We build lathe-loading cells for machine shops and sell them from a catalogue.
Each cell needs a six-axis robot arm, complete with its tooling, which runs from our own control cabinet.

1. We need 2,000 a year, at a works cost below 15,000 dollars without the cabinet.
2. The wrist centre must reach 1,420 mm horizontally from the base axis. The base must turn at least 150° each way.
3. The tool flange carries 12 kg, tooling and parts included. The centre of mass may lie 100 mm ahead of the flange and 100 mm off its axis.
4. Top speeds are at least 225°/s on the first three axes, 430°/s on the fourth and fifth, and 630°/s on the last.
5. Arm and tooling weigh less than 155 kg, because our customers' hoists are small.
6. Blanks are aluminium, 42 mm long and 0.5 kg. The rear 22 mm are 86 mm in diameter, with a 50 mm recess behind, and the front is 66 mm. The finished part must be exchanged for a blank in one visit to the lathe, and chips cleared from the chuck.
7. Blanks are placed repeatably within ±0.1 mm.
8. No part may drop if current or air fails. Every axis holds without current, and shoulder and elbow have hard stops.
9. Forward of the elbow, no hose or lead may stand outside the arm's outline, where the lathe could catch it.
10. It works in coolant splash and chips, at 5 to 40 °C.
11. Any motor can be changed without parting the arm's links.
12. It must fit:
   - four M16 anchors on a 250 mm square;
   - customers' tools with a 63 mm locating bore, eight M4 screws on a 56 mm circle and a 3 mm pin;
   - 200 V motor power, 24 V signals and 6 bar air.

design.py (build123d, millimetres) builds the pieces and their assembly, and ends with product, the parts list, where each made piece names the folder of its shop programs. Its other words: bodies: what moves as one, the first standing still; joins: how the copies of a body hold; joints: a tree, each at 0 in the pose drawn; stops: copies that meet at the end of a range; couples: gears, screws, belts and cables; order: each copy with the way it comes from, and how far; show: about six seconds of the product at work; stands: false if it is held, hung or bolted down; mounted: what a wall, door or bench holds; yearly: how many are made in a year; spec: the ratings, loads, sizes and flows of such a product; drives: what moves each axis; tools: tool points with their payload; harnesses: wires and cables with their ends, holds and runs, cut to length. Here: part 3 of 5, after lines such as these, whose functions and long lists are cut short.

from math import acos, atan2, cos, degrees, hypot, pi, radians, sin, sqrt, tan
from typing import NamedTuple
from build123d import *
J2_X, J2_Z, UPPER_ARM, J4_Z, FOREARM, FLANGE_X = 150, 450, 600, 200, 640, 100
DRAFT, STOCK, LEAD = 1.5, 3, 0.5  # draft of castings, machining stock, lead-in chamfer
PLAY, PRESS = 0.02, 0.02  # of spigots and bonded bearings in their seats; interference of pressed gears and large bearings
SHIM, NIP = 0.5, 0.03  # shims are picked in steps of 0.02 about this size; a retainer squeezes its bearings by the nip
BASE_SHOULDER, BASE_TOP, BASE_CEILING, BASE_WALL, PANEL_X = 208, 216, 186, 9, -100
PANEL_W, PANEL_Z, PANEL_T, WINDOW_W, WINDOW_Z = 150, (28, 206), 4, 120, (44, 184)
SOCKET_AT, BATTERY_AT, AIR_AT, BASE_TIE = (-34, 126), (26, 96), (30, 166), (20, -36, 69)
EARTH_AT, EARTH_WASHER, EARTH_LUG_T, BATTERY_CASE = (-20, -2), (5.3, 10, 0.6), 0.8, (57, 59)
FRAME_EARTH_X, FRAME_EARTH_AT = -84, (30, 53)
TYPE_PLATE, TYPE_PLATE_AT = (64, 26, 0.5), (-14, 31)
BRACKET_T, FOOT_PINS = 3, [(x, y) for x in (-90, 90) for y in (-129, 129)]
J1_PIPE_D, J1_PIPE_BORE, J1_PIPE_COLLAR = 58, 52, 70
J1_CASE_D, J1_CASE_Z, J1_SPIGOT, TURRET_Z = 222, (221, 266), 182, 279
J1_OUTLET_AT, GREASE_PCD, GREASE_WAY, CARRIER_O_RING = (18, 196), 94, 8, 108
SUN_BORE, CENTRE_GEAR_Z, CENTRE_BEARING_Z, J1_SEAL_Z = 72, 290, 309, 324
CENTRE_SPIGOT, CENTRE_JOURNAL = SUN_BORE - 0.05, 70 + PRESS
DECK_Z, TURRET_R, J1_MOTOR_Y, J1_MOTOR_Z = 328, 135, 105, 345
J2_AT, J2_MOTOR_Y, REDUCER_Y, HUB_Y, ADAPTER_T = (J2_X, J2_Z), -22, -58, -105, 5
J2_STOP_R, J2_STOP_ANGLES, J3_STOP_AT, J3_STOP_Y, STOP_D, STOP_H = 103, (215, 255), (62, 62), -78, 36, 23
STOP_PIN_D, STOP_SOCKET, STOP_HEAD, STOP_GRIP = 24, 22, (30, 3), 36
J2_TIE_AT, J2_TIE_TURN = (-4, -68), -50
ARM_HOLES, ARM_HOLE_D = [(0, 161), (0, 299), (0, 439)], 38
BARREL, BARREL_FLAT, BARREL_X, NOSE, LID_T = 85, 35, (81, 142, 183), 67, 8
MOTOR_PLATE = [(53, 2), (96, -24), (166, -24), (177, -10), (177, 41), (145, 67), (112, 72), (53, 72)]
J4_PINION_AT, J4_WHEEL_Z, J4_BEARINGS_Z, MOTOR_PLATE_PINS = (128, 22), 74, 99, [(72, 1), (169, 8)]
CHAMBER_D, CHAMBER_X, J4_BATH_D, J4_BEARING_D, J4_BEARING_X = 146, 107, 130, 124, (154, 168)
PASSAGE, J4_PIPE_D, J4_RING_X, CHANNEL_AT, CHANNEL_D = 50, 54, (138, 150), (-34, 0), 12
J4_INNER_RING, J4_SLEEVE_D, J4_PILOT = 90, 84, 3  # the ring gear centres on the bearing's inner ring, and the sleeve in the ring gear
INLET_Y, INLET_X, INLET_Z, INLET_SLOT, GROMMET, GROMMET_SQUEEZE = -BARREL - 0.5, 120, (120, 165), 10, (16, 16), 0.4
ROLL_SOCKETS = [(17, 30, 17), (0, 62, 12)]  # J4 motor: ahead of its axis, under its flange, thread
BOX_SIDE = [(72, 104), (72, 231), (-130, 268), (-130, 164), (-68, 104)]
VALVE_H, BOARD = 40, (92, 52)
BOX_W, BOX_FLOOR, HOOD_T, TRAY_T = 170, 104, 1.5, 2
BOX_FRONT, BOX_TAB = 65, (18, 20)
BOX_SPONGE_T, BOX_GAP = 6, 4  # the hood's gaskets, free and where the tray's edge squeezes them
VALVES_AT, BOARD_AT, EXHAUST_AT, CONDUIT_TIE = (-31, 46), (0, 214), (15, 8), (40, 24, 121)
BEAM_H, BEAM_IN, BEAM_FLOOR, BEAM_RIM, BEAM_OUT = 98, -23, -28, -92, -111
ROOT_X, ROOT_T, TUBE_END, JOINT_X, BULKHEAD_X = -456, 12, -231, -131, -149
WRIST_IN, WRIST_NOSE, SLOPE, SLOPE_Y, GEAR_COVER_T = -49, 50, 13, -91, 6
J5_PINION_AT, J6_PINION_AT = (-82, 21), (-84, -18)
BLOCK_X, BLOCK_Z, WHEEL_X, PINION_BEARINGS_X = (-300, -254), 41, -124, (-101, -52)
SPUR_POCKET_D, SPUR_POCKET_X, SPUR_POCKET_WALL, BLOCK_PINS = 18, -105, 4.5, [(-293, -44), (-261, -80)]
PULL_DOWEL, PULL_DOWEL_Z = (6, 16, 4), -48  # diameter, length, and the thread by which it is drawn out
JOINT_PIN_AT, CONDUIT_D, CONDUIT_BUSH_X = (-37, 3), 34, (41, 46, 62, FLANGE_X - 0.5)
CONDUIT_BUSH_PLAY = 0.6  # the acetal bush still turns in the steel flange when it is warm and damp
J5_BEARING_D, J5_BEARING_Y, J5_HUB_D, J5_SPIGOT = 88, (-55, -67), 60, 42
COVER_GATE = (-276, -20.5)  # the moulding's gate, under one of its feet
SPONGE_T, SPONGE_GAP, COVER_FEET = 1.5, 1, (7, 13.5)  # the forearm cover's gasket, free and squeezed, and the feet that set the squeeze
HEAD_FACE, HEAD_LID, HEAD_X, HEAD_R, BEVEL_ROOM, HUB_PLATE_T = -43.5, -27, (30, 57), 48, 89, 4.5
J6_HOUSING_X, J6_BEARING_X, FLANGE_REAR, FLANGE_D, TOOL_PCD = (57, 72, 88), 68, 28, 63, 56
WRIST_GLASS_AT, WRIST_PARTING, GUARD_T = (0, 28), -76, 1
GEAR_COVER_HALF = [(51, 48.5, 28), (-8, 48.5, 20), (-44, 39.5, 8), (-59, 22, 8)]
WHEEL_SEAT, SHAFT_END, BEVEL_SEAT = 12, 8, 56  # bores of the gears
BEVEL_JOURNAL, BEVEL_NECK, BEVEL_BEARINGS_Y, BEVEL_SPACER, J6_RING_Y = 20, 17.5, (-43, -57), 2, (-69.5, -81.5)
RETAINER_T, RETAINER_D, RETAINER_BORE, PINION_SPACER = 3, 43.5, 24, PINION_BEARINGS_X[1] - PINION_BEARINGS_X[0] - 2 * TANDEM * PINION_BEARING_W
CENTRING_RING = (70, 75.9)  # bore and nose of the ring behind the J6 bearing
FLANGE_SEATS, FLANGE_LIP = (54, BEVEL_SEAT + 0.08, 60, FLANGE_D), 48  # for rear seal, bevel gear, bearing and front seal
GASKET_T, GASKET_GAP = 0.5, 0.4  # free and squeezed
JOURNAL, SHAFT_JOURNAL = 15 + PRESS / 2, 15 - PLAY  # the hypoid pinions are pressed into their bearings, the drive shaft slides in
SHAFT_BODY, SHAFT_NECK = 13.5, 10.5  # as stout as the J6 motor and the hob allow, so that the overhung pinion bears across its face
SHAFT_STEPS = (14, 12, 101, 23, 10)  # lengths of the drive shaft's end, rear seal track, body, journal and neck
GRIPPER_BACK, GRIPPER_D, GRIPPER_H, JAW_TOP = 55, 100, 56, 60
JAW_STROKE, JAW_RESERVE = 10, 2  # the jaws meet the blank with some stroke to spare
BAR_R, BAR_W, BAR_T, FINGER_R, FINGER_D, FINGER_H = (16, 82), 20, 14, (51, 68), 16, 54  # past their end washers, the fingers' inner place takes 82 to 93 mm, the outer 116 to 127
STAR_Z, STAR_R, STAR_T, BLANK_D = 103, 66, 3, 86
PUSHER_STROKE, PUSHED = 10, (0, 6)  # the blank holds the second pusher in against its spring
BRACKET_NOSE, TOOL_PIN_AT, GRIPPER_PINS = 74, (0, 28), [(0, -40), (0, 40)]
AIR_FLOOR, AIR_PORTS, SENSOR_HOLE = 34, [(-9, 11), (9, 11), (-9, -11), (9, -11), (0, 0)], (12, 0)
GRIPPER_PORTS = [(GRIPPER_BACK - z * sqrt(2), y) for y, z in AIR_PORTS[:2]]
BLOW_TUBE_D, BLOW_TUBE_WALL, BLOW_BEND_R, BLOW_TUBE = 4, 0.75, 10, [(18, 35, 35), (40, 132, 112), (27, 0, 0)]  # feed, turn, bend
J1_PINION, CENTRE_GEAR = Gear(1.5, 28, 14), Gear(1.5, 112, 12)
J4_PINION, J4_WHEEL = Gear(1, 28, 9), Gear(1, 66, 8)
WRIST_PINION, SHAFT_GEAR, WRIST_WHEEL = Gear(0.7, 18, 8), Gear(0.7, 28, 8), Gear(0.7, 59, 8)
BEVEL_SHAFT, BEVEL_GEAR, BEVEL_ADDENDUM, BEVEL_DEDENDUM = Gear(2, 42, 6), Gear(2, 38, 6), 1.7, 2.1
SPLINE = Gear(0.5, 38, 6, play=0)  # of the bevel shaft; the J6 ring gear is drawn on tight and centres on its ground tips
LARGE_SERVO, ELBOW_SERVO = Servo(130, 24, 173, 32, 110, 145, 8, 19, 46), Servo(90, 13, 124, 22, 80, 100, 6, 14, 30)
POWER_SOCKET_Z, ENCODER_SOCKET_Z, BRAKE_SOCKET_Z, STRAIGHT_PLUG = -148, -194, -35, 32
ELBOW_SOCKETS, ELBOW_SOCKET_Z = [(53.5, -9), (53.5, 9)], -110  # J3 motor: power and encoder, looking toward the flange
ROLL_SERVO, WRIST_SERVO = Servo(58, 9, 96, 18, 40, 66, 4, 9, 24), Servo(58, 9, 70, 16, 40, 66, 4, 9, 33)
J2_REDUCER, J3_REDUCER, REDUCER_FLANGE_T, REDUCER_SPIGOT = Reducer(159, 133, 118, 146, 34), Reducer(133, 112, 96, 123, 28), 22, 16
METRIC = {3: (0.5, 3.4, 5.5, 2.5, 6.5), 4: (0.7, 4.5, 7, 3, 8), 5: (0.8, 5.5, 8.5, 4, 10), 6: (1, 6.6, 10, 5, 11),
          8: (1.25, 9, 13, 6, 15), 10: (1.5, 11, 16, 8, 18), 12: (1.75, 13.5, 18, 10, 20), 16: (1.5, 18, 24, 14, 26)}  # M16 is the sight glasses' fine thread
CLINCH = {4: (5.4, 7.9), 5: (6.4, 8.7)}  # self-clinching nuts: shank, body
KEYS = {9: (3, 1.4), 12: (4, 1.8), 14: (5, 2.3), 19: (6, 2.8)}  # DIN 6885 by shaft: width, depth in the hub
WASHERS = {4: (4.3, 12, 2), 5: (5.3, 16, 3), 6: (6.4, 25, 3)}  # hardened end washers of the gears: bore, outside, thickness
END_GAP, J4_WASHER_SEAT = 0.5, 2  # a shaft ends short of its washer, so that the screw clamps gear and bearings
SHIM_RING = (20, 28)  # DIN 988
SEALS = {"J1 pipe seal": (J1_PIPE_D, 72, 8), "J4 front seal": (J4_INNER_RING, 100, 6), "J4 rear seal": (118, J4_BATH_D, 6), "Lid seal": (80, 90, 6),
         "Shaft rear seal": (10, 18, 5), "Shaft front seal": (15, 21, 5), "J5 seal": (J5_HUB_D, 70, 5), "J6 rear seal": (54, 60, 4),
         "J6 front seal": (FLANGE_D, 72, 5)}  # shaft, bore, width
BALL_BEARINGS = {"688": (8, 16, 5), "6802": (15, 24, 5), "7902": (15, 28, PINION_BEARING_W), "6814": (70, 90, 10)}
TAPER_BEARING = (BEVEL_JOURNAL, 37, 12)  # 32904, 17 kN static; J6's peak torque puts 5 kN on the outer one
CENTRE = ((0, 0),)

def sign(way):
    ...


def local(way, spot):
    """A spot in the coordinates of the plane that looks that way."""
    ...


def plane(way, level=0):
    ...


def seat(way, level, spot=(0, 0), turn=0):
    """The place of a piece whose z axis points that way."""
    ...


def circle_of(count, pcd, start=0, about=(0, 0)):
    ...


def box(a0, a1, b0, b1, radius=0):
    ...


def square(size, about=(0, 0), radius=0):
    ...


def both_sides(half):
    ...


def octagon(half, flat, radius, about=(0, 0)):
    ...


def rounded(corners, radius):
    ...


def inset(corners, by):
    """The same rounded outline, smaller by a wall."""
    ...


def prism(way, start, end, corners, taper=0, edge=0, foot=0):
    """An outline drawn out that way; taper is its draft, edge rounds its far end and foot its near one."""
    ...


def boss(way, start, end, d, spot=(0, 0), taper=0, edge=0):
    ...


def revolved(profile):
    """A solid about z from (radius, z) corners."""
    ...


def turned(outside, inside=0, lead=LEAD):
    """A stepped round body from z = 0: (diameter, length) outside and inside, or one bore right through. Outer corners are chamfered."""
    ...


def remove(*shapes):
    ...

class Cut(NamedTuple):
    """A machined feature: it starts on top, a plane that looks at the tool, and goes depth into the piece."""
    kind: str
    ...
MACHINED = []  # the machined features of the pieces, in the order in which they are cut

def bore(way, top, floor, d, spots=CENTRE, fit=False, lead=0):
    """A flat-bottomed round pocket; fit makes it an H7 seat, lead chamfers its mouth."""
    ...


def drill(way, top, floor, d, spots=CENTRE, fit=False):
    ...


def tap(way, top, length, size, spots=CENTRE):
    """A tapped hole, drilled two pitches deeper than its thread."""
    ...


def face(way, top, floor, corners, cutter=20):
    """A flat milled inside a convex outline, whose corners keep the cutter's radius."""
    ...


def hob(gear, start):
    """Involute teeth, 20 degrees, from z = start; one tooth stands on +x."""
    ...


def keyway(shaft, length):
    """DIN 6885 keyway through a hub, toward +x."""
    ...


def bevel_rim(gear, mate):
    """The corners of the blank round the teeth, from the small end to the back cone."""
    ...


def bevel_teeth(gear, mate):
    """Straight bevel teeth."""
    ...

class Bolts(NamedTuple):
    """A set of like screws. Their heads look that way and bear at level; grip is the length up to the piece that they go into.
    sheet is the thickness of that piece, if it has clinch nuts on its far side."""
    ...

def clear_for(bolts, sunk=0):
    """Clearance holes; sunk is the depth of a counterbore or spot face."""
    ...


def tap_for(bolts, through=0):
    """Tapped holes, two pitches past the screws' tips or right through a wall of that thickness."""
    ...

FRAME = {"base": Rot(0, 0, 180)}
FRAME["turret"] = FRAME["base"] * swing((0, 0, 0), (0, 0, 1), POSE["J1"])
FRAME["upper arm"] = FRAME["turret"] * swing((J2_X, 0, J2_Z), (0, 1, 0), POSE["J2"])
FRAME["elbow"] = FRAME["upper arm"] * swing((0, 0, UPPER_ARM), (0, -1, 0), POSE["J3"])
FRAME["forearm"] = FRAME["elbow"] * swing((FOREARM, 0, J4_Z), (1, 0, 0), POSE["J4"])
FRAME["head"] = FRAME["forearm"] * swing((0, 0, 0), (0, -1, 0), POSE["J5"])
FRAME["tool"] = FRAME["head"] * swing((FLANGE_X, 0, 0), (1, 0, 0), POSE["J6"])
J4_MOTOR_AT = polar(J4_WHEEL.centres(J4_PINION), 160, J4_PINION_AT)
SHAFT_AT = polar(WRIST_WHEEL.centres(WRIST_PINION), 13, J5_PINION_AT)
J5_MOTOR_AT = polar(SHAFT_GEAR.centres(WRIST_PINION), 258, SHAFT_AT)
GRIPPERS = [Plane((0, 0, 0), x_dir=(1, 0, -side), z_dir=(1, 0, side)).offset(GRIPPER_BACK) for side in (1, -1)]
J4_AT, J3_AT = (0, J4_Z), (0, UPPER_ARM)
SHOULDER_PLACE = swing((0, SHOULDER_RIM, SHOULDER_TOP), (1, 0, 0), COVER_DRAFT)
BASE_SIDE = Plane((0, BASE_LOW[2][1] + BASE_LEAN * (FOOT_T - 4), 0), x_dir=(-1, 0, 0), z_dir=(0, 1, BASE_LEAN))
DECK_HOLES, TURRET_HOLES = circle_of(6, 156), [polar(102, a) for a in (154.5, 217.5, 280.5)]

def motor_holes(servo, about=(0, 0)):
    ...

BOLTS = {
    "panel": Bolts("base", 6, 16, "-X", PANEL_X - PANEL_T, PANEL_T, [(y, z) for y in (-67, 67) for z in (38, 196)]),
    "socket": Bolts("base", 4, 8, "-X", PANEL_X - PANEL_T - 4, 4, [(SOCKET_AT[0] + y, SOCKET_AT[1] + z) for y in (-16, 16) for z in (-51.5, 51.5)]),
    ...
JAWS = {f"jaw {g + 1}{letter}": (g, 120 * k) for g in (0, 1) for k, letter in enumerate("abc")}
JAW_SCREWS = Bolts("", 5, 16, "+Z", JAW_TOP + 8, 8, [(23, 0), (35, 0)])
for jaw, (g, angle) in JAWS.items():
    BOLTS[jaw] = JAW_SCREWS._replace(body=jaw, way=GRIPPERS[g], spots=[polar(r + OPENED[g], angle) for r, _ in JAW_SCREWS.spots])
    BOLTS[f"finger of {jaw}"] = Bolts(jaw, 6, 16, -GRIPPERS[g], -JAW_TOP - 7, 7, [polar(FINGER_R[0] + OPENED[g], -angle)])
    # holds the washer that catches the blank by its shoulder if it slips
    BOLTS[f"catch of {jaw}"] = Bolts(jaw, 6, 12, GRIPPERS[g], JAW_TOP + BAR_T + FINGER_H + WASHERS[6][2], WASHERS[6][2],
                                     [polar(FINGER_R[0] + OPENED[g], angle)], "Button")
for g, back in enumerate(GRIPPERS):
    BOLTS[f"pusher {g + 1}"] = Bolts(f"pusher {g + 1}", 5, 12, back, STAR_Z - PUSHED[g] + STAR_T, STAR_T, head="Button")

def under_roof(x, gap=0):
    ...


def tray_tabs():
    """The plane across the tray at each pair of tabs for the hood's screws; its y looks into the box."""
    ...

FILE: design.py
def make_wrist_gear_cover():
    with BuildPart() as cover:
        add(prism("+Z", 0, GEAR_COVER_T, both_sides(GEAR_COVER_HALF)))
        drill("+Z", GEAR_COVER_T, 0, METRIC[4][1], BOLTS["gear cover"].spots)
        tap("+Z", GEAR_COVER_T, GEAR_COVER_T + 4, 16, [WRIST_GLASS_AT])
        tap("+Z", GEAR_COVER_T, GEAR_COVER_T + 3, 8, BOLTS["wrist plugs"].spots)
    return cover.part

def retainer(pinions, bolts):
    """A plate over the outer rings of the pinions' bearings; it takes the hypoid gears' thrust."""
    with BuildPart() as plate:
        with BuildSketch():
            with Locations(*pinions):
                Circle(RETAINER_D / 2)
                Circle(RETAINER_BORE / 2, mode=Mode.SUBTRACT)
            with Locations(*bolts.spots):
                Circle(METRIC[bolts.size][1] / 2, mode=Mode.SUBTRACT)
        extrude(amount=RETAINER_T)
    return plate.part


def make_j4_retainer():
    return retainer([J4_PINION_AT], BOLTS["J4 retainer"])


def make_wrist_retainer():
    return retainer([J5_PINION_AT, J6_PINION_AT], BOLTS["wrist retainer"])


def make_pusher_star():
    with BuildPart() as star:
        with BuildSketch() as arms:
            Circle(17)
            with PolarLocations(STAR_R / 2, 3, 60):
                SlotOverall(STAR_R, 13)
            fillet([v for v in arms.vertices() if abs(hypot(v.X, v.Y) - 17) < 0.01 and abs(v.Y) > 1], 5)
            Circle(METRIC[5][1] / 2, mode=Mode.SUBTRACT)
        extrude(amount=STAR_T)
    return star.part


# ================================================================ gaskets
MOTOR_GASKET, GEARBOX_GASKET, GEAR_COVER_GASKET = square(WRIST_SERVO.frame, radius=3), rounded(MOTOR_PLATE, 10), both_sides(GEAR_COVER_HALF)
FOREARM_GASKET, FOREARM_WINDOW = box(ROOT_X, JOINT_X - 8.2, -BEAM_H / 2, BEAM_H / 2, 3), box(ROOT_X + ROOT_T, BULKHEAD_X - 1, -42.5, 42.5, 6)
BOX_GASKET = [(BOX_FRONT + 5, BOX_FLOOR), under_roof(BOX_FRONT + 5), under_roof(BOX_SIDE[2][0]), *BOX_SIDE[3:]]
BOX_GASKET_WINDOW, ROOF_GASKET = rounded(inset(rounded(BOX_GASKET, 0), 30), 6), box(BOX_SPONGE_T + HOOD_T - BOX_W / 2, BOX_W / 2 - HOOD_T - BOX_SPONGE_T, -5, 5)
TAB_NOTCHES = [[tuple(tab.from_local_coords((0, up, along)))[::2] for along, up, _ in box(-BOX_TAB[0] / 2, BOX_TAB[0] / 2, -4, BOX_TAB[1])] for tab in tray_tabs()]


def gasket(corners, *holes):
    with BuildPart() as sheet:
        add(prism("+Z", 0, GASKET_T, corners))
        for d, spots in holes:
            drill("+Z", GASKET_T, 0, d, spots)
    return sheet.part


def make_forearm_gasket():
    """Closed-cell nitrile sponge, which keeps coolant from the wrist motors and their plugs."""
    with BuildPart() as sheet:
        add(prism("+Z", 0, SPONGE_T, FOREARM_GASKET))
        remove(prism("+Z", 0, SPONGE_T, FOREARM_WINDOW))
        drill("+Z", SPONGE_T, 0, COVER_FEET[0] + 0.5, BOLTS["forearm cover"].spots)
        drill("+Z", SPONGE_T, 0, METRIC[3][1], BOLTS["forearm cover side"].spots)
    return sheet.part


def make_box_side_gasket():
    """Self-adhesive closed-cell nitrile sponge inside the hood, whose sides are sprung apart as it goes on."""
    with BuildPart() as sheet:
        add(prism("+Z", 0, BOX_SPONGE_T, BOX_GASKET))
        remove(*[prism("+Z", 0, BOX_SPONGE_T, opening) for opening in (BOX_GASKET_WINDOW, *TAB_NOTCHES)])
    return sheet.part


def make_box_roof_gasket():
    with BuildPart() as strip:
        add(prism("+Z", 0, BOX_SPONGE_T, ROOF_GASKET))
    return strip.part


def make_motor_gasket():
    return gasket(MOTOR_GASKET, (WRIST_SERVO.pilot + 0.5, CENTRE), (METRIC[4][1], motor_holes(WRIST_SERVO)))


def make_j4_gearbox_gasket():
    return gasket(GEARBOX_GASKET, (54, [J4_PINION_AT]), (J4_PINION.tip + 4, [J4_MOTOR_AT]), (METRIC[5][1], BOLTS["motor plate"].spots),
                  (METRIC[4][1], BOLTS["J4 motor"].spots + MOTOR_PLATE_PINS))


def make_gear_cover_gasket():
    return gasket(GEAR_COVER_GASKET, (J5_BEARING_D, CENTRE), (METRIC[4][1], BOLTS["gear cover"].spots))


# ================================================================ milled pieces
def make_j5_gear_block():
    rear, front = BLOCK_X
    with BuildPart() as block:
        add(prism("+X", rear, front, box(BEAM_RIM + SPONGE_GAP, BEAM_FLOOR - 1.5, -BLOCK_Z, BLOCK_Z, 3)))
        bore("-X", rear, rear + 3.5, WRIST_SERVO.pilot, [J5_MOTOR_AT], fit=True, lead=LEAD)
        bore("-X", rear, rear + 34, SHAFT_GEAR.tip + 2, [SHAFT_AT])
        bore("-X", rear + 3.5, rear + 34, 18, [J5_MOTOR_AT])
        bore("-X", rear + 34, rear + 39, BALL_BEARINGS["688"][1] - PRESS / 2, [SHAFT_AT], fit=True)
        bore("+X", front, front - 5, 18, [SHAFT_AT], fit=True, lead=LEAD)
        drill("+X", front - 5, rear + 38, 14, [SHAFT_AT])
        tap_for(BOLTS["J5 motor"])
        tap_for(BOLTS["gear block"])
        drill("-Z", -BLOCK_Z, PULL_DOWEL_Z + PULL_DOWEL[1] + 1, PULL_DOWEL[0], BLOCK_PINS, fit=True)  # the dowels bring the drive shaft's two bearings into line
        tap_for(BOLTS["forearm cover middle"])
        bore("-Y", BEAM_RIM + SPONGE_GAP, BEAM_RIM + SPONGE_GAP + 0.5, 7, [COVER_GATE])
    return block.part


def make_gripper_bracket():
    apex, screws = GRIPPER_BACK * sqrt(2), BOLTS["bracket"]
    with BuildPart() as bracket:
        add(prism("+X", -8, BRACKET_NOSE, box(-GRIPPER_D / 2, GRIPPER_D / 2, -76, 76, 46)))
        bore("-X", -8, 0, FLANGE_D, fit=True, lead=LEAD)  # the robot's flange: 63 spigot, eight M4 on 56, one pin
        bore("-X", 0, AIR_FLOOR, 42)
        drill("-X", 0, 5, 3, [TOOL_PIN_AT], fit=True)
        drill("-X", AIR_FLOOR, apex, 3.5, AIR_PORTS)  # air goes straight into the grippers' backs
        tap("-X", AIR_FLOOR, 6, 5, AIR_PORTS)
        drill("-X", 0, screws.level, METRIC[4][1], screws.spots)
        bore("+X", BRACKET_NOSE, screws.level, METRIC[4][4], screws.spots)
        drill("+X", BRACKET_NOSE, BRACKET_NOSE - 11, BLOW_TUBE_D + 0.1)
        drill("-Y", -GRIPPER_D / 2, -16, 11, [SENSOR_HOLE])
        for g, back in enumerate(GRIPPERS):
            face(back, 52, 0, box(-96, 96, -84, 84), 63)
            tap_for(BOLTS[f"gripper {g + 1}"])
            drill(back, 0, -8, 4, GRIPPER_PINS, fit=True)
    return bracket.part


def make_jaw_bar():
    with BuildPart() as bar:
        add(prism("+Z", 0, BAR_T, box(*BAR_R, -BAR_W / 2, BAR_W / 2, 3)))
        clear_for(JAW_SCREWS.on("+Z", JAW_TOP), sunk=BAR_T - JAW_SCREWS.grip)
        clear_for(Bolts("", 6, 16, "-Z", 7, 7, [(r, 0) for r in FINGER_R]), sunk=7)  # two places for the finger
    return bar.part


def blow_tube_line():
    with BuildLine() as path:
        at, ahead, toward = Vector(), Vector(1, 0, 0), Vector(0, -1, 0)
        for feed, turn, angle in BLOW_TUBE:
            at, toward = Line(at, at + ahead * feed) @ 1, toward.rotate(Axis((0, 0, 0), ahead), turn)
            if angle:
                centre, pivot = at + toward * BLOW_BEND_R, Axis((0, 0, 0), ahead.cross(toward))
                at = ThreePointArc(*[centre - toward.rotate(pivot, share * angle) * BLOW_BEND_R for share in (0, 0.5, 1)]) @ 1
                ahead, toward = ahead.rotate(pivot, angle), toward.rotate(pivot, angle)
    return path.wire()


def make_blow_tube():
    with BuildPart() as tube:
        with BuildSketch(Plane.YZ):
            Circle(BLOW_TUBE_D / 2)
            Circle(BLOW_TUBE_D / 2 - BLOW_TUBE_WALL, mode=Mode.SUBTRACT)
        sweep(path=blow_tube_line())
    return tube.part


def make_valve_board():
    with BuildPart() as board:
        add(prism("+Z", 0, 1.6, box(-BOARD[0] / 2, BOARD[0] / 2, -BOARD[1] / 2, BOARD[1] / 2)))
        with Locations(*BOLTS["board"].on("+X", 0, BOARD_AT).spots):
            Hole(1.6)
    return board.part


# ================================================================ turned pieces and gears
def make_j1_pipe():
    with BuildPart() as pipe:
        add(turned([(J1_PIPE_D, 10), (J1_PIPE_D - 3, 2.8), (J1_PIPE_D, 11.2), (J1_PIPE_COLLAR, 10), (J1_PIPE_D, 120)], J1_PIPE_BORE, 1))
    return pipe.part


def make_j1_spacer_ring():
    height = TURRET_Z - J1_CASE_Z[1]
    with BuildPart() as ring:
        add(turned([(J1_CASE_D, height)], J1_SPIGOT))
        drill("+Z", height, 0, METRIC[8][1], BOLTS["turret"].spots + TURRET_HOLES)
    return ring.part


def make_stop_pin():
    length = STOP_SOCKET + STOP_H
    with BuildPart() as pin:
        add(turned([(STOP_PIN_D - PLAY, length), STOP_HEAD], [(METRIC[10][1], STOP_GRIP), (17, length + STOP_HEAD[1] - STOP_GRIP)]))
    return pin.part


def adapter(reducer, bolts, opening):
    """Between a reducer's carrier and the arm: its rim centres on the one, its outside in the other."""
    with BuildPart() as disc:
        add(turned([(reducer.carrier + 8 - PLAY, ADAPTER_T + 3)], [(reducer.carrier, 3), (opening, ADAPTER_T)]))
        drill("+Z", ADAPTER_T + 3, 3, METRIC[bolts.size][1], bolts.spots)
    return disc.part


def make_j2_adapter():
    return adapter(J2_REDUCER, BOLTS["J2 hub"], 60)


def make_j3_adapter():
    return adapter(J3_REDUCER, BOLTS["J3 hub"].on("-Y", 0, J3_AT), 44)


def make_centre_gear():
    with BuildPart() as gear:
        add(turned([(CENTRE_SPIGOT, 4), (CENTRE_GEAR.tip, CENTRE_GEAR.width), (76, 7), (CENTRE_JOURNAL, 10)], J1_PIPE_D + 4))
        clear_for(BOLTS["centre gear"].on("+Z", CENTRE_GEAR_Z - 4))
        hob(CENTRE_GEAR, 4)
    return gear.part


def make_j1_pinion():
    with BuildPart() as gear:
        add(turned([(34, 32), (J1_PINION.tip, J1_PINION.width)], [(LARGE_SERVO.shaft, 36.5), (27, 9.5)]))
        keyway(LARGE_SERVO.shaft, 36.5)
        hob(J1_PINION, 32)
    return gear.part


def make_j4_motor_gear():
    with BuildPart() as gear:
        add(turned([(18, 10.5), (J4_PINION.tip, J4_PINION.width)], ROLL_SERVO.shaft, 0.3))
        keyway(ROLL_SERVO.shaft, 19.5)
        hob(J4_PINION, 10.5)
    return gear.part


def make_j4_spur_wheel():
    length = J4_BEARINGS_Z - J4_WHEEL_Z
    with BuildPart() as gear:
        add(turned([(J4_WHEEL.tip, J4_WHEEL.width), (22, 15), (19, 2)], [(WASHERS[5][1] + 1, J4_WASHER_SEAT), (WHEEL_SEAT, length - J4_WASHER_SEAT)], 0.3))
        keyway(WHEEL_SEAT, length)
        hob(J4_WHEEL, 0)
    return gear.part


def make_j4_sleeve():
    length = J4_RING_X[0] + J4_PILOT - CHAMBER_X
    with BuildPart() as sleeve:
        add(turned([(J4_BATH_D - 1.5, 2), (118, 8), (J4_SLEEVE_D - PLAY, length - 10)], J4_PIPE_D))
        clear_for(BOLTS["J4 ring gear"].on("+X", CHAMBER_X - FOREARM)._replace(grip=length - 5), sunk=5)
        drill("-Z", 0, length, CHANNEL_D, [CHANNEL_AT])
    return sleeve.part


def make_j4_pipe():
    with BuildPart() as pipe:
        add(turned([(80, LID_T), (J4_PIPE_D + 2, CHAMBER_X - BARREL_X[0]), (J4_PIPE_D + 0.09, 20),
                    (J4_PIPE_D - 3 * PLAY, FOREARM + ROOT_X + ROOT_T - CHAMBER_X - 20)], PASSAGE))
    return pipe.part


def make_drive_shaft():
    with BuildPart() as shaft:
        steps = zip((SHAFT_END, SEALS["Shaft rear seal"][0], SHAFT_BODY, SHAFT_JOURNAL, SHAFT_NECK), SHAFT_STEPS)
        add(turned([*steps, (WRIST_PINION.tip, WRIST_PINION.width)], lead=0.3))
        hob(WRIST_PINION, sum(SHAFT_STEPS))
    return shaft.part


def make_drive_shaft_gear():
    with BuildPart() as gear:
        add(turned([(SHAFT_GEAR.tip, SHAFT_GEAR.width), (10.6, 1)], SHAFT_END - PRESS, 0.3))
        hob(SHAFT_GEAR, 0)
    return gear.part


def make_wrist_spur_wheel():
    with BuildPart() as gear:
        add(turned([(WRIST_WHEEL.tip, WRIST_WHEEL.width), (22, 9)], WHEEL_SEAT, 0.3))
        keyway(WHEEL_SEAT, 17)
        hob(WRIST_WHEEL, 0)
    return gear.part


def make_pinion_collar():
    with BuildPart() as collar:
        add(turned([(19, 6)], 15.1, 0.3))
    return collar.part


def make_bearing_spacer():
    with BuildPart() as spacer:
        add(turned([(27.9, PINION_SPACER)], 23, 0.3))
    return spacer.part


def make_pinion_spacer():
    """Ground in one setting with the bearing spacer round it and kept with it: alike within 0.002, the two pass on the bearings' own preload."""
    with BuildPart() as spacer:
        add(turned([(19, PINION_SPACER)], 15.6, 0.3))
    return spacer.part


def make_j5_hub():
    seats = (TAPER_BEARING[1] - PRESS / 2, TAPER_BEARING[2] + 1)
    with BuildPart() as hub:
        add(turned([(BEVEL_ROOM, 1.5), (109, HUB_PLATE_T), (J5_HUB_D, 7), (J5_SPIGOT, 15)], [seats, (32, BEVEL_SPACER), seats], 0.4))
        tap_for(BOLTS["head"].on("-Y", HEAD_FACE + 1.5), through=HUB_PLATE_T)
        tap_for(BOLTS["J5 ring gear"].on("-Y", HEAD_FACE + 1.5))
        for side in (1, -1):  # flats, level with the head
            face("-Z", 1, 2 + HUB_PLATE_T, box(-40, 40, side * BEAM_H / 2, side * (BEAM_H / 2 + 22)))
    return hub.part


# The bevel gears are lapped together after hardening and kept as a pair
def make_bevel_shaft():
    rim, shoulder, neck, end = bevel_rim(BEVEL_SHAFT, BEVEL_GEAR), -BEVEL_BEARINGS_Y[0] - SHIM, -J6_RING_Y[0], -BOLTS["J6 ring gear"].joint
    r, waist, spline, collar = BEVEL_JOURNAL / 2, BEVEL_NECK / 2, end - SPLINE.width, SHIM_RING[1] / 2
    with BuildPart() as shaft:
        add(revolved([(0, rim[0][1]), *rim, (collar, rim[3][1]), (collar, shoulder), (r, shoulder), (r, neck - 0.2), (r - 0.2, neck), (waist, neck),
                      (waist, spline), (r - 0.2, spline), (r, spline + 0.2), (r, end - LEAD), (r - LEAD, end), (0, end)]))
        bevel_teeth(BEVEL_SHAFT, BEVEL_GEAR)
        tap_for(BOLTS["J6 ring gear"].on("-Y", 0))
        hob(SPLINE, spline)
    return shaft.part


def make_bevel_gear():
    rim, r, back = bevel_rim(BEVEL_GEAR, BEVEL_SHAFT), BEVEL_SEAT / 2, J6_BEARING_X - SHIM
    with BuildPart() as gear:
        add(revolved([(r, rim[0][1]), *rim, (32.5, rim[3][1]), (32.5, back), (r + LEAD, back), (r, back - LEAD)]))
        bevel_teeth(BEVEL_GEAR, BEVEL_SHAFT)
    return gear.part


def make_j6_housing():
    rear, step, front = J6_HOUSING_X
    with BuildPart() as housing:
        add(turned([(94, step - rear), (88, front - step)], [(82, 3.2), (76, J6_BEARING_X + 4.8 - rear), (72, front - J6_BEARING_X - 8)], 0.3))
        clear_for(BOLTS["J6 housing"].on("+X", rear), sunk=front - BOLTS["J6 housing"].level)
    return housing.part


def make_j6_centring_ring():
    with BuildPart() as ring:
        add(turned([(81.97, 7), (CENTRING_RING[1], 8 - SHIM + NIP)], CENTRING_RING[0], 0.3))
    return ring.part


def make_flange():
    length = FLANGE_X - FLANGE_REAR
    with BuildPart() as flange:
        steps = zip(FLANGE_SEATS, (12, J6_BEARING_X - FLANGE_REAR - 12, 8, FLANGE_X - J6_BEARING_X - 8))
        add(turned(list(steps), [(FLANGE_LIP, 8), (PASSAGE, length - 8)], 0.3))
        tap_for(BOLTS["bracket"].on("+X", -length))
        drill("+Z", length, length - 5, 3, [TOOL_PIN_AT], fit=True)
    return flange.part


def make_wear_ring():
    with BuildPart() as ring:
        add(turned([(53, 3), (FLANGE_LIP - 0.1, 8.2), (FLANGE_LIP + 1, 4)], 45, 0.8))  # its bead snaps behind the lip in the flange
    return ring.part


def make_conduit_bush():
    """The conduit's end sits tight in it. It turns freely in the flange's bore, with end play between the wear ring and the gripper bracket."""
    start, grip, release, end = CONDUIT_BUSH_X
    with BuildPart() as bush:
        add(turned([(PASSAGE - CONDUIT_BUSH_PLAY, end - start)], [(42, grip - start), (CONDUIT_D, release - grip), (42, end - release)], 1))
    return bush.part


def make_finger():
    with BuildPart() as finger:
        add(turned([(22, 16), (FINGER_D, FINGER_H - 16)], lead=1))
        tap("-Z", 0, 11, 6)
        tap("+Z", FINGER_H, 11, 6)  # for the washer that catches the blank
    return finger.part


def make_workpiece():
    with BuildPart() as blank:
        add(turned([(BLANK_D, 22), (66, 20)], [(50, 8), (0, 34)], 1.5))
    return blank.part


# ================================================================ bought pieces
def stud(way, start, length, d, pitch, spot=(0, 0)):
    """An outside thread on a bought piece."""
    MACHINED.append(Cut("stud", plane(way, start + sign(way) * length), pitch, [local(way, spot)], d, thread=length))
    add(boss(way, start, start + sign(way) * length, d, spot))


def nut_thread(length, d, pitch):
    """A fine inside thread on a bought piece, from z = 0."""
    MACHINED.append(Cut("nut", plane("-Z"), pitch, CENTRE, d, thread=length))
    remove(boss("+Z", 0, length, d))


def hexagon(start, end, across):
    return prism("+Z", start, end, circle_of(6, across / cos(radians(30))))


def make_screw(head, size, length):
    """ISO 4762 cap screw or ISO 7380 button screw."""
    _, _, d, key, _ = METRIC[size]
    shank = [(0, -length), (size * 0.4, -length), (size / 2, size * 0.1 - length), (size / 2, 0)]
    height = size if head == "Cap" else 0.55 * size
    with BuildPart() as screw:
        if head == "Cap":
            add(revolved([*shank, (d / 2, 0), (d / 2, 0.9 * size), (0.45 * d, size), (0, size)]))
        else:
            add(revolved([*shank, (0.95 * size, 0), (0.95 * size, 0.1 * size), (0.62 * size, height, 0.4 * size), (0, height)]))
        remove(hexagon(0.45 * height, height, key if head == "Cap" else 0.6 * size))
    return screw.part


def make_ring(bore_d, outside, width):
    """A washer, spacer or standoff."""
    return turned([(outside, width)], bore_d, 0)


def make_nut(size, across, height):
    with BuildPart() as nut:
        add(hexagon(0, height, across))
        Hole(size / 2)
    return nut.part


def make_clinch_nut(size):
    shank, body = CLINCH[size]
    return revolved([(size / 2, -0.9), (shank / 2, -0.9), (shank / 2, 0), (body / 2, 0), (body / 2, 2), (size / 2, 2)])


def make_sealing_screw(size, length):
    """A lubricant plug with a rubber ring bonded under its head."""
    pitch, _, d, key, _ = METRIC[size]
    with BuildPart() as screw:
        add(turned([(d + 1, 1.5), (d, size / 2)], lead=0.4))
        stud("-Z", 0, length, size, pitch)
        remove(hexagon(1, size, key - 1))
    return screw.part


def make_plug_screw(size, length):
    """A headless plug, which seals in its thread."""
    with BuildPart() as screw:
        stud("-Z", 0, length, size, METRIC[size][0])
        remove(hexagon(-size / 2, 0, size / 2))
    return screw.part


def make_pin(d, length):
    return turned([(d, length)], lead=0.1 * d)


def make_pull_dowel():
    """ISO 8735: a screw in its tapped end draws it out of a blind hole."""
    d, length, thread = PULL_DOWEL
    with BuildPart() as pin:
        add(make_pin(d + PRESS / 2, length))  # m6
        tap("-Z", 0, 6, thread)
    return pin.part


def make_ball_ring(name, outer):
    d, outside, width = BALL_BEARINGS[name]
    split = d + 0.32 * (outside - d)
    return make_ring(split + 0.5, outside, width) if outer else make_ring(d, split, width)


def make_taper_ring(outer):
    """Cup, or cone with its rollers; the cone's back face lies on z = 0."""
    d, outside, width = TAPER_BEARING
    wide, narrow = outside / 2 - 1.2, outside / 2 - 3
    if outer:
        return revolved([(wide, 3), (outside / 2, 3, 0.3), (outside / 2, width, 0.3), (narrow, width)])
    return revolved([(d / 2, 0, 0.3), (d / 2 + 4, 0), (wide - 0.05, 3), (narrow + 0.15, width - 1), (d / 2 + 2.5, width), (d / 2, width, 0.3)])


def make_o_ring(d, cord=2):
    with BuildPart() as ring:
        Torus((d + cord) / 2, cord / 2)
    return ring.part


def make_lip_seal(d, outside, width):
    """Rotary shaft seal; its open side, +z, faces the oil."""
    r, room = d / 2, (outside - d) / 2
    section = [(0.9, 0), (1, 0.1), (1, 1), (0.72, 1), (0.72, 0.3), (0.42, 0.3), (0.42, 0.95), (0.25, 0.95), (0, 0.75), (0, 0.65), (0.2, 0.3), (0.2, 0)]
    return revolved([(r + a * room, b * width) for a, b in section])


def grooved(d, before, after):
    """Steps of an h7 spigot, for an H7 seat, with the groove of a 2 mm O-ring."""
    return [(d - PLAY, before), (d - 3, 2.8), (d - PLAY, after)]


def key_on(shaft, start, end):
    width, depth = KEYS[shaft]
    return prism("+X", shaft / 2 + depth - 0.3 - width, shaft / 2 + depth - 0.3, box(-width / 2, width / 2, start, end, width / 2 - 0.1))


def shaft_shoulder(servo):
    return 10 if servo.frame > 60 else 5


def make_stator(servo):
    """Frame, windings and end shields of a servo motor. The flange lies on z = 0 and the sockets on +x."""
    half, length = servo.frame / 2, servo.body
    with BuildPart() as stator:
        add(prism("-Z", 0, -servo.flange, square(servo.frame, radius=0.1 * servo.frame if half > 30 else 3)))
        add(prism("-Z", -servo.flange, -length, octagon(half, 0.4 * half, 3), edge=1.5))
        add(turned(grooved(servo.pilot, 1.6, 1.6) if half > 30 else [(servo.pilot - PLAY, 3)], lead=0.3))
        remove(revolved([(0, 7), (servo.shaft / 2 + 3.05, 7), (servo.shaft / 2 + 3.05, -servo.flange), (half / 2 + 0.5, -servo.flange),
                         (half / 2 + 0.5, -0.66 * length), (0.78 * half, -0.66 * length), (0.78 * half, 3 - length),
                         (servo.shaft / 2 + 0.05, 3 - length), (servo.shaft / 2 + 0.05, -length), (0, -length)]))
        drill("+Z", 0, -servo.flange, METRIC[servo.bolt][1], motor_holes(servo))
        if servo == LARGE_SERVO:
            add(prism("+X", half, half + 2, square(32, (0, POWER_SOCKET_Z), 3)))
            stud("+X", half + 2, 8, 23, 1, (0, POWER_SOCKET_Z))
            add(prism("+X", half, half + 2, square(20, (0, BRAKE_SOCKET_Z), 3)))
            stud("+X", half + 2, 8, 12, 1, (0, BRAKE_SOCKET_Z))
        elif servo == ELBOW_SERVO:
            for x, y in ELBOW_SOCKETS:
                add(prism("+X", half - 4, x + 7, box(y - 8, y + 8, 2 - length, ELBOW_SOCKET_Z, 1)))
                stud("+Z", ELBOW_SOCKET_Z, 8, 12, 1, (x, y))
        elif servo == ROLL_SERVO:
            for ahead, under, d in ROLL_SOCKETS:
                add(prism("+X", half - 1, half + 2, box(-ahead - d / 2 - 1, d / 2 + 1, -under - d / 2 - 1, d / 2 + 1 - under, 3)))
                stud("+X", half + 2, 8, d, 1, (-ahead, -under))
        else:
            for y in (-11, 11):  # power and encoder sockets
                add(prism("+X", half - 4, half + 13, box(y - 8, y + 8, 2 - length, 14 - length, 1)))
    return stator.part


def make_rotor(servo):
    half, length, journal = servo.frame / 2, servo.body, servo.shaft / 2 + 3
    r, disc, shoulder = servo.shaft / 2, -0.86 * length - 0.3, shaft_shoulder(servo)
    with BuildPart() as rotor:
        add(revolved([(0, shoulder), (journal, shoulder), (journal, -servo.flange - 0.1), (half / 2, -servo.flange - 0.1), (half / 2, -0.62 * length),
                      (r, -0.62 * length), (r, disc), (0.7 * half, disc), (0.7 * half, disc - 3), (r, disc - 3), (r, -length - 5),
                      (0.42 * half, -length - 5), (0.42 * half, -length - 6.5), (0, -length - 6.5)]))  # magnets, brake disc, code disc
        if servo == WRIST_SERVO:
            add(turned([(10, servo.reach - WRIST_PINION.width), (WRIST_PINION.tip, WRIST_PINION.width)], lead=0))
            hob(WRIST_PINION, servo.reach - WRIST_PINION.width)
        else:
            add(turned([(servo.shaft, servo.reach)]))
            add(key_on(servo.shaft, shoulder + 2, servo.reach - 2))
            tap("+Z", servo.reach, 16 if half > 30 else 10, {19: 6, 14: 5, 9: 4}[servo.shaft])
    return rotor.part


def make_brake(servo):
    return revolved(box(servo.shaft / 2 + 2, 0.39 * servo.frame, -0.86 * servo.body, -0.66 * servo.body))


def make_encoder(servo):
    half = min(servo.frame / 2 - 1, 38)
    with BuildPart() as cap:
        add(prism("-Z", -servo.body, -servo.body - servo.cap, octagon(half, 0.45 * half, 3), edge=2))
        if servo == LARGE_SERVO:
            add(prism("-Z", -servo.body, -servo.body - 9, octagon(46, 28, 4)))
            stud("+X", half, 8, 12, 1, (0, ENCODER_SOCKET_Z))
        remove(boss("-Z", -servo.body, -servo.body - 11, 0.5 * servo.frame))
    return cap.part


def make_angled_plug(d):
    with BuildPart() as plug:
        add(turned([(d + 5, 11), (d + 1, 1.25 * d - 2)], lead=1))
        add(seat("+X", 0, (0, 9 + 0.7 * d)) * turned([(d - 1, d), (d + 1, 0.6 * d)], lead=1))
        nut_thread(8, d, 1)
    return plug.part


def make_straight_plug(d, ring=7):
    with BuildPart() as plug:
        add(turned([(d + ring, 17), (d + 1, 8), (0.7 * d, STRAIGHT_PLUG - 25)], lead=1.5))
        nut_thread(8, d, 1)
    return plug.part


def make_j1_carrier():
    with BuildPart() as carrier:
        add(turned([(170, 20), (176, 20), (170, 25)], [(J1_PIPE_COLLAR, 4), (66, 23), (104, 3), (110.1, 10.2), (104.1, 24.8)], 0))
        remove(make_ring(CARRIER_O_RING - 0.8, CARRIER_O_RING + 4.8, 1.5))  # O-ring groove
        remove(make_ring(GREASE_PCD - GREASE_WAY - 1, GREASE_PCD + GREASE_WAY + 1, 4))  # gathers the grease that has passed the gears
        drill("-Z", 0, 28, GREASE_WAY, circle_of(3, GREASE_PCD))
        clear_for(BOLTS["J1 carrier"].on("+Z", BASE_TOP), sunk=13)
    return carrier.part


def make_j1_case():
    with BuildPart() as case:
        add(turned([(J1_CASE_D, J1_CASE_Z[1] - J1_CASE_Z[0]), *grooved(J1_SPIGOT, 14.6, 1.6)], [(170.1, 14.95), (176.1, 20.1), (170.1, 28.95)], 0.3))
        tap_for(BOLTS["turret"]._replace(spots=BOLTS["turret"].spots + TURRET_HOLES).on("+Z", J1_CASE_Z[0]))
    return case.part


def make_j1_sun():
    with BuildPart() as sun:
        add(turned([(110, 10), (104, 33.9)], SUN_BORE, 0.3))
        tap_for(BOLTS["centre gear"].on("+Z", BASE_TOP + 30.1))
    return sun.part


def make_reducer_case(reducer, bolts):
    """The flange's seat lies on z = 0 and the output looks to +z."""
    outside = [*grooved(reducer.spigot, 6.6, 6.6), (reducer.flange, REDUCER_FLANGE_T), (reducer.spigot, 16)]
    with BuildPart() as case:
        add(Pos(0, 0, -REDUCER_SPIGOT) * turned(outside, [(reducer.carrier + 0.1, 15.95), (reducer.carrier + 6.1, 22.1), (reducer.carrier + 0.1, 15.95)]))
        drill("+Z", REDUCER_FLANGE_T, 0, METRIC[bolts.size][1], circle_of(16, reducer.pcd, 11.25))
    return case.part

def make_reducer_carrier(reducer, bolts):
    with BuildPart() as carrier:
        add(Pos(0, 0, -14) * turned([(reducer.carrier, 14), (reducer.carrier + 6, 22), (reducer.carrier, 20)], reducer.bore))
        tap_for(bolts)
    return carrier.part


def make_reducer_input(reducer, servo, screw):
    socket = servo.reach + 0.5 - shaft_shoulder(servo)
    with BuildPart() as gear:
        add(turned([(reducer.bore - 1, socket + 5), (servo.shaft, screw.grip - 5.5)], [(servo.shaft, socket), (METRIC[screw.size][1], screw.grip - 0.5)]))
        keyway(servo.shaft, socket)
    return gear.part


def make_hypoid_pinion(wheel_seat, journal, neck, head):
    """From the wheel's end; neck and head are (diameter, length)."""
    with BuildPart() as pinion:
        add(turned([(WHEEL_SEAT, wheel_seat), (JOURNAL, journal), (19, 3), neck, head], lead=0.4))
        add(key_on(12, 2, 15))
        tap("-Z", 0, 15, 5)
    return pinion.part


def make_j4_ring_gear():
    web = J4_RING_X[1] - J4_RING_X[0] - J4_PILOT - SHIM
    with BuildPart() as ring:
        add(turned([(112, 10), (96, 5)], [(J4_SLEEVE_D, J4_PILOT), (J4_PIPE_D + 0.3, web), (J4_INNER_RING + PLAY, SHIM + J4_PILOT)], 0.3))
        drill("-Z", 0, 14, METRIC[4][1], BOLTS["J4 ring gear"].spots)
        drill("-Z", 0, 14, CHANNEL_D, [CHANNEL_AT])
    return ring.part


def make_j5_ring_gear():
    with BuildPart() as ring:
        add(turned([(J5_HUB_D, 1 - SHIM), (86, 7)], [(J5_SPIGOT, 6 - SHIM), (64, 2)], 0.3))
        clear_for(BOLTS["J5 ring gear"].on("-Y", J5_BEARING_Y[1] - SHIM), sunk=4)
    return ring.part


def make_j6_ring_gear():
    length = J6_RING_Y[0] - J6_RING_Y[1]
    with BuildPart() as ring:
        add(turned([(SHIM_RING[1], 1.5), (40, 3), (60, 4), (SHIM_RING[1], 3.5)], lead=0.3))
        with BuildPart(mode=Mode.SUBTRACT):
            add(boss("+Z", 0, length, SPLINE.tip))
            hob(SPLINE._replace(width=length - 2), 2)
    return ring.part


def roller_ring(inside, outside, start, end, middle, outer):
    """A ring of a crossed roller bearing; the rollers are drawn with the inner ring."""
    race, rise = (inside / 2, 2.05) if outer else (outside / 2, 2.5)
    rollers = [(race, middle - rise), (race + rise, middle), (race, middle + rise)]
    rest = outside / 2 if outer else inside / 2
    return revolved([(race, start), *rollers, (race, end), (rest, end, LEAD), (rest, start, LEAD)])


def make_j4_bearing(outer):
    width, rear = J4_BEARING_X[1] - J4_BEARING_X[0], J4_RING_X[1] - J4_BEARING_X[0]
    with BuildPart() as ring:
        if outer:
            add(roller_ring(J4_INNER_RING + 1, J4_BEARING_D, 0, width, width / 2, outer))
            clear_for(BOLTS["J4 bearing"].on("+X", J4_BEARING_X[0], J4_AT), sunk=6)
        else:
            add(roller_ring(J4_PIPE_D, J4_INNER_RING, rear, 30, width / 2, outer))
            for name in ("J4 ring gear", "forearm root"):
                tap_for(BOLTS[name].on("+X", J4_BEARING_X[0] - FOREARM))
            drill("-Z", rear, 30, CHANNEL_D, [CHANNEL_AT])
    return ring.part


def make_j5_bearing(outer):
    with BuildPart() as ring:
        if outer:
            add(roller_ring(J5_HUB_D + 1, J5_BEARING_D, 0, 12, 6, outer))
            clear_for(BOLTS["J5 bearing"].on("-Y", J5_BEARING_Y[0]), sunk=5.5)
        else:
            add(roller_ring(J5_SPIGOT, J5_HUB_D, 0, 12, 6, outer))
            drill("+Z", 12, 0, METRIC[4][1], BOLTS["J5 ring gear"].spots)
    return ring.part


def make_j6_bearing(outer):
    return roller_ring(67.5, 76, 0, 8, 4, outer) if outer else roller_ring(60, 66.5, 0, 8, 4, outer)


def make_stop():
    return turned([(STOP_D, STOP_H)], STOP_PIN_D, 1)


def make_hole_plug():
    return turned([(ARM_HOLE_D + rib, 1.6) for rib in (0.2, -0.6, 0.2, -0.6, 0.2)], [(ARM_HOLE_D - 3, 6.5), (0, 1.5)])


def make_sight_glass():
    """Its own sealing ring lies under the head."""
    with BuildPart() as glass:
        add(turned([(23, 5)], [(0, 3), (11, 2)], 1))
        stud("-Z", 0, 8, 16, METRIC[16][0])
    return glass.part


def make_panel_socket():
    """Rectangular bulkhead housing, size 16B, with its two locking levers. The metal frame of its inserts is bonded to the housing,
    carries the leading earth contacts, and has a terminal at each end."""
    with BuildPart() as socket:
        add(prism("+Z", 0, 4, box(-21.7, 21.7, -56.5, 56.5, 4)))
        add(prism("+Z", 4, 29, box(-20, 20, -46, 46, 5), edge=1))
        add(prism("-Z", 0, -8, box(-17, 17, -42, 42, 2)))
        remove(prism("+Z", 16, 29, box(-17, 17, -42, 42, 3)))
        for side in (1, -1):
            add(prism("+X", -23, 23, [(side * 16, 10, 4), (side * 30, 9, 4), (side * 47, 27, 3), (side * 47, 38, 3), (side * 32, 38, 5)])
                - prism("+X", -20, 20, box(-50, 50, 0, 34)) - prism("+X", -20, 20, box(-42, 42, 0, 40)))
        drill("+Z", 4, 0, METRIC[4][1], BOLTS["socket"].on("-X", 0, SOCKET_AT).spots)
    return socket.part


def make_battery_box():
    wide, high = (size / 2 for size in BATTERY_CASE)
    with BuildPart() as case:
        add(prism("+Z", 0, 4, box(-33, 33, -45, 45, 8)))
        add(prism("+Z", 4, 12, box(-30, 30, -32, 32, 6), edge=3))
        add(boss("+Z", 12, 16, 14, edge=1))
        add(prism("-Z", 0, -56, box(-wide, wide, -high, high, 4)))
        drill("+Z", 4, 0, METRIC[4][1], BOLTS["battery box"].on("-X", 0, BATTERY_AT).spots)
    return case.part


def make_air_fitting(size, d, length, thread):
    with BuildPart() as fitting:
        add(turned([(d, length - 3), (d - 1.5, 3)]))
        stud("-Z", 0, thread, size, METRIC[size][0])
        remove(boss("+Z", -thread, length, size / 2))
    return fitting.part


def make_tie_mount():
    with BuildPart() as mount:
        add(prism("+Z", 0, 3, box(-8, 12, -8, 8, 3)))
        add(prism("+Y", -6, 6, [(8, 0), (8, 8, 2), (32, 8, 2), (32, 0), (28, 0), (28, 4), (14, 4), (14, 0)]))
        remove(boss("+Z", 0, 3, METRIC[5][1]))
    return mount.part


def make_inlet_grommet():
    """Larger than its seat: the lid and the inlet plate squeeze it."""
    depth, (long, wide) = CHAMBER_X - BARREL_X[0], (size / 2 + GROMMET_SQUEEZE for size in GROMMET)
    with BuildPart() as grommet:
        add(prism("+Z", -GROMMET_SQUEEZE, depth + GROMMET_SQUEEZE, [(-long, -wide), (long, -wide, 4), (long, wide, 4), (-long, wide)]))
        remove(prism("+X", -long, long, box(-2.5, 2.5, depth / 2 - 8.5, depth / 2 + 8.5, 1.5)))
    return grommet.part


def make_outlet_clamp():
    """A band round the J4 pipe, with an eye for the flat cable."""
    r = J4_PIPE_D / 2 + 1
    with BuildPart() as clamp:
        add(boss("+Z", -11, 11, 2 * r + 1.6))
        add(prism("+Z", -11, 11, box(r - 1, r + 7.2, -4, 4, 1)))
        remove(boss("+Z", -11, 11, 2 * r), prism("+Y", -5, 5, box(r + 1, r + 6, -8.5, 8.5, 1.5)))
    return clamp.part


def make_grommet(hole, bore_d):
    return turned([(hole + 4, 2), (hole, TRAY_T), (hole + 4, 2)], bore_d)


def make_vent():
    """A porous body; the exhaust hose is pushed into its threaded end."""
    with BuildPart() as vent:
        add(hexagon(0, 7, 32))
        add(boss("+Z", 7, 34, 33, edge=4))
        stud("-Z", 0, 9, 25, 1.5)
        remove(boss("+Z", -9, 30, 6))
    return vent.part


def make_vent_nut():
    with BuildPart() as nut:
        add(hexagon(0, 6, 32))
        nut_thread(6, 25, 1.5)
    return nut.part


def make_valve_block():
    """Two 5/2 valves for the grippers, on a plate of pilot check valves, and a 3/2 valve, shut without current, for the blow tube.
    The five outlets and the common exhaust are push-in ports on top."""
    with BuildPart() as block:
        add(prism("+Z", 0, 7, box(-34, 34, -27, 27, 3)))
        add(prism("+Z", 7, 18, box(-22, 22, -27, 27, 1)))
        add(prism("+Z", 18, 25, box(-22, 22, -26, 8.5, 1)))
        for y in (-17, 0, 17):
            add(prism("+Z", 18, VALVE_H, box(-22, 22, y - 7.5, y + 7.5, 1)))
        add(prism("+Z", 18, VALVE_H, box(EXHAUST_AT[0] - 7, 22, -20, 20)))
        drill("+Z", 7, 0, METRIC[4][1], BOLTS["valves"].on("+Z", 0, VALVES_AT).spots)
    return block.part


def jaw_section(play=0):
    """The T of a base jaw, across its slide."""
    half = [(13 + play, 38 - play), (13 + play, 46 + play), (9 + play, 46 + play), (9 + play, JAW_TOP)]
    return [*half, *[(-y, z) for y, z in reversed(half)]]


def make_gripper_body():
    with BuildPart() as body:
        add(turned([(GRIPPER_D, 30), (GRIPPER_D - 3, 2), (GRIPPER_D, GRIPPER_H - 32), (24, STAR_Z - PUSHER_STROKE - GRIPPER_H)], lead=1))
        remove(boss("+Z", 70, 86, 16.1), boss("+Z", 80, STAR_Z, 10.1))
        for angle in (0, 120, 240):
            remove(Rot(0, 0, angle) * prism("+X", 17 - JAW_RESERVE, 60, jaw_section(0.05)))
            remove(Rot(0, 0, angle + 60) * prism("+Z", 20, 60, box(34, 70, -8, 8, 7)))
            add(Rot(0, 0, angle + 25) * prism("+X", 46, 54, box(-7, 7, 8, 27, 2)))  # holders of the jaw sensors
            remove(Rot(0, 0, angle - 25) * boss("+X", 45, 52, 9, (0, 14)))  # plugged side ports
        drill("+Z", 20, 0, METRIC[6][1], BOLTS["gripper 1"].spots)
        drill("-Z", 0, 7, 4.05, GRIPPER_PINS)
        bore("-Z", 0, 1.2, 9.4, GRIPPER_PORTS)  # the two air ports, each with the seat of an O-ring
        drill("-Z", 1.2, 8, 3, GRIPPER_PORTS)
    return body.part


def make_gripper_jaw():
    with BuildPart() as jaw:
        add(prism("+X", 17, 49, jaw_section()))
        tap_for(JAW_SCREWS)
    return jaw.part


def make_gripper_plunger():
    with BuildPart() as plunger:
        add(Pos(0, 0, 82) * turned([(16, 4), (10, STAR_Z - 86)], lead=0))
        tap("+Z", STAR_Z, 11, 5)
    return plunger.part


# ================================================================ where each copy sits
LINK_OF = {"J1 centre gear": "turret", "J1 rotor": "turret", "J2 rotor": "turret", "J3 rotor": "elbow", "J4 pinion": "elbow", "J4 rotor": "elbow",
           "J5 pinion": "forearm", "drive shaft": "forearm", "J5 rotor": "forearm", "J6 pinion": "forearm", "J6 rotor": "forearm",
           "bevel shaft": "head", "pusher 1": "tool", "pusher 2": "tool", "blank": "tool", **{jaw: "tool" for jaw in JAWS}}
PLACES = {}  # piece: its copies, each as (body, place in the frame of the body's link)
THREADS = {}


def frame_of(body):
    return FRAME[LINK_OF.get(body, body)]


def place(piece, body, *places):
    """Adds copies of a piece to a body, and gives their names."""
    placed = PLACES.setdefault(piece, [])
    first = len(placed) + 1
    placed += [(body, at) for at in places or [Location()]]
    return [f"{piece}-{n}" for n in range(first, len(placed) + 1)]


def place_bearing(piece, housing, shaft, at):
    return place(f"{piece} outer ring", housing, at) + place(f"{piece} inner ring", shaft, at)


def place_motor(piece, axis, at, turn=0):
    rotor = f"{axis} rotor"
    fixed = [copy for part in ("stator", "brake", "encoder") for copy in place(f"{piece} {part}", LINK_OF[rotor], at)]
    return fixed + place(f"{piece} rotor", rotor, at * Rot(0, 0, turn))


def along(at, distance, turn=0):
    return at * Pos(0, 0, distance) * Rot(0, 0, turn)


def gap_toward(gear, angle):
    return angle + 180 / gear.teeth


def copies(name, piece):
    """The placed copies of a piece that has just been modelled; its threads are noted for the parts list."""
    THREADS[name] = [{"male": cut.kind == "stud", "d": cut.d, "pitch": METRIC[cut.d][0] if cut.kind == "tap" else cut.depth,
                      "from": tuple(cut.top.from_local_coords((*spot, 0))), "to": tuple(cut.top.from_local_coords((*spot, -cut.thread)))}
                     for cut in MACHINED if cut.thread for spot in cut.spots]
    MACHINED.clear()
    return [frame_of(body) * at * piece for body, at in PLACES[name]]


SCREWS = {name: place(f"{b.head} screw M{b.size}x{b.length}", b.body, *[seat(b.way, b.level, spot) for spot in b.spots]) for name, b in BOLTS.items()}
WASHER = {name: place(f"Washer M{b.size}", b.body, *[along(seat(b.way, b.level, spot), -WASHERS[b.size][2]) for spot in b.spots])
          for name, b in BOLTS.items() if name in ("J1 pinion", "J4 motor gear", "J4 wheel", "J5 wheel",
                                                   "J6 wheel", "J6 ring gear") or name.startswith("catch")}
NUTS = {name: place(f"Clinch nut M{b.size}", b.body, *[along(seat(b.way, b.joint, spot), -b.sheet) * Rot(180, 0, 0) for spot in b.spots])
        for name, b in BOLTS.items() if b.sheet}
BEARING, MOTOR, SHIMS, DOWELS = {}, {}, {}, {}
SQUEEZE = (GASKET_T - GASKET_GAP) / 2  # of a gasket, at each face

# base and J1
for piece in ("Base", "Connector plate", "Base cable bracket"):
    place(piece, "base")
place("Panel socket", "base", seat("-X", PANEL_X - PANEL_T, SOCKET_AT))
place("Battery box", "base", seat("-X", PANEL_X - PANEL_T, BATTERY_AT))
place("Air inlet", "base", seat("-X", PANEL_X - PANEL_T, AIR_AT))
place("Air inlet nut", "base", seat("+X", PANEL_X, AIR_AT))
EARTH_Z = BASE_TIE[2] + BRACKET_T / 2
for piece, z in (("Earth stud", -BRACKET_T), ("Toothed washer", 0), ("Earth nut", EARTH_WASHER[2] + EARTH_LUG_T)):
    place(piece, "base", seat("+Z", EARTH_Z + z, EARTH_AT))
place("Toothed washer", "base", seat("-X", FRAME_EARTH_X, FRAME_EARTH_AT))
place("Type plate", "base", seat(BASE_SIDE, 0, (-TYPE_PLATE_AT[0], TYPE_PLATE_AT[1])))
place("J1 pipe", "base", seat("+Z", BASE_CEILING))
place("Pipe O-ring", "base", seat("+Z", BASE_CEILING + 11.4))
place("J1 reducer carrier", "base", seat("+Z", BASE_TOP))
place("Carrier O-ring", "base", seat("+Z", BASE_TOP + 0.75))
place("J1 reducer case", "turret", seat("+Z", J1_CASE_Z[0]))
place("J1 reducer sun", "J1 centre gear", seat("+Z", BASE_TOP + 30.1))
place("J1 O-ring", "turret", seat("+Z", J1_CASE_Z[1] + 16))
place("J1 spacer ring", "turret", seat("+Z", J1_CASE_Z[1]))
place("Centre gear", "J1 centre gear", seat("+Z", CENTRE_GEAR_Z - 4))
BEARING["centre gear"] = place_bearing("Bearing 6814", "turret", "J1 centre gear", seat("+Z", CENTRE_BEARING_Z))
place("J1 pipe seal", "turret", seat("-Z", J1_SEAL_Z + 8))

# turret and J2
for piece in ("Turret", "Turret cable mast", "Turret cable cover"):
    place(piece, "turret")
J1_MOTOR, J2_MOTOR = seat("-Z", J1_MOTOR_Z, (0, J1_MOTOR_Y), 180), seat("-Y", J2_MOTOR_Y, J2_AT, -90)
MOTOR["J1"] = place_motor("Main motor", "J1", J1_MOTOR, gap_toward(J1_PINION, -90))
MOTOR["J2"] = place_motor("Main motor", "J2", J2_MOTOR)
place("J1 pinion", "J1 rotor", along(J1_MOTOR, 10, gap_toward(J1_PINION, -90)))
place("Main motor O-ring", "turret", along(J1_MOTOR, 3), along(J2_MOTOR, 3))
place("Power plug", "turret", *[motor * seat("+X", LARGE_SERVO.frame / 2 + 2, (0, POWER_SOCKET_Z), turn) for motor, turn in ((J1_MOTOR, 160), (J2_MOTOR, 105))])
place("Encoder plug", "turret", *[motor * seat("+X", 38, (0, ENCODER_SOCKET_Z), turn) for motor, turn in ((J1_MOTOR, 180), (J2_MOTOR, 180))])
place("Brake plug", "turret", *[motor * seat("+X", LARGE_SERVO.frame / 2 + 2, (0, BRAKE_SOCKET_Z), turn) for motor, turn in ((J1_MOTOR, 235), (J2_MOTOR, 235))])
place("Tie mount", "turret", seat("+Z", DECK_Z, J2_TIE_AT, J2_TIE_TURN))
place("Shoulder cover", "turret", SHOULDER_PLACE)
place("Stop", "turret", *[seat("-Y", REDUCER_Y, spot) for spot in BOLTS["J2 stops"].spots])
place("Stop pin", "turret", *[seat("-Y", BOLTS["J2 stops"].joint, spot) for spot in BOLTS["J2 stops"].spots])
place("J2 reducer case", "turret", seat("-Y", REDUCER_Y, J2_AT))
place("J2 O-ring", "turret", seat("-Y", REDUCER_Y + REDUCER_SPIGOT / 2, J2_AT))
place("J2 reducer input gear", "J2 rotor", along(J2_MOTOR, 10))

# upper arm and J3
place("Upper arm", "upper arm")
for axis, spot in (("J2", (0, 0)), ("J3", J3_AT)):
    place(f"{axis} reducer carrier", "upper arm", seat("-Y", REDUCER_Y, spot))
    place(f"{axis} adapter", "upper arm", seat("-Y", HUB_Y + ADAPTER_T + 3, spot))
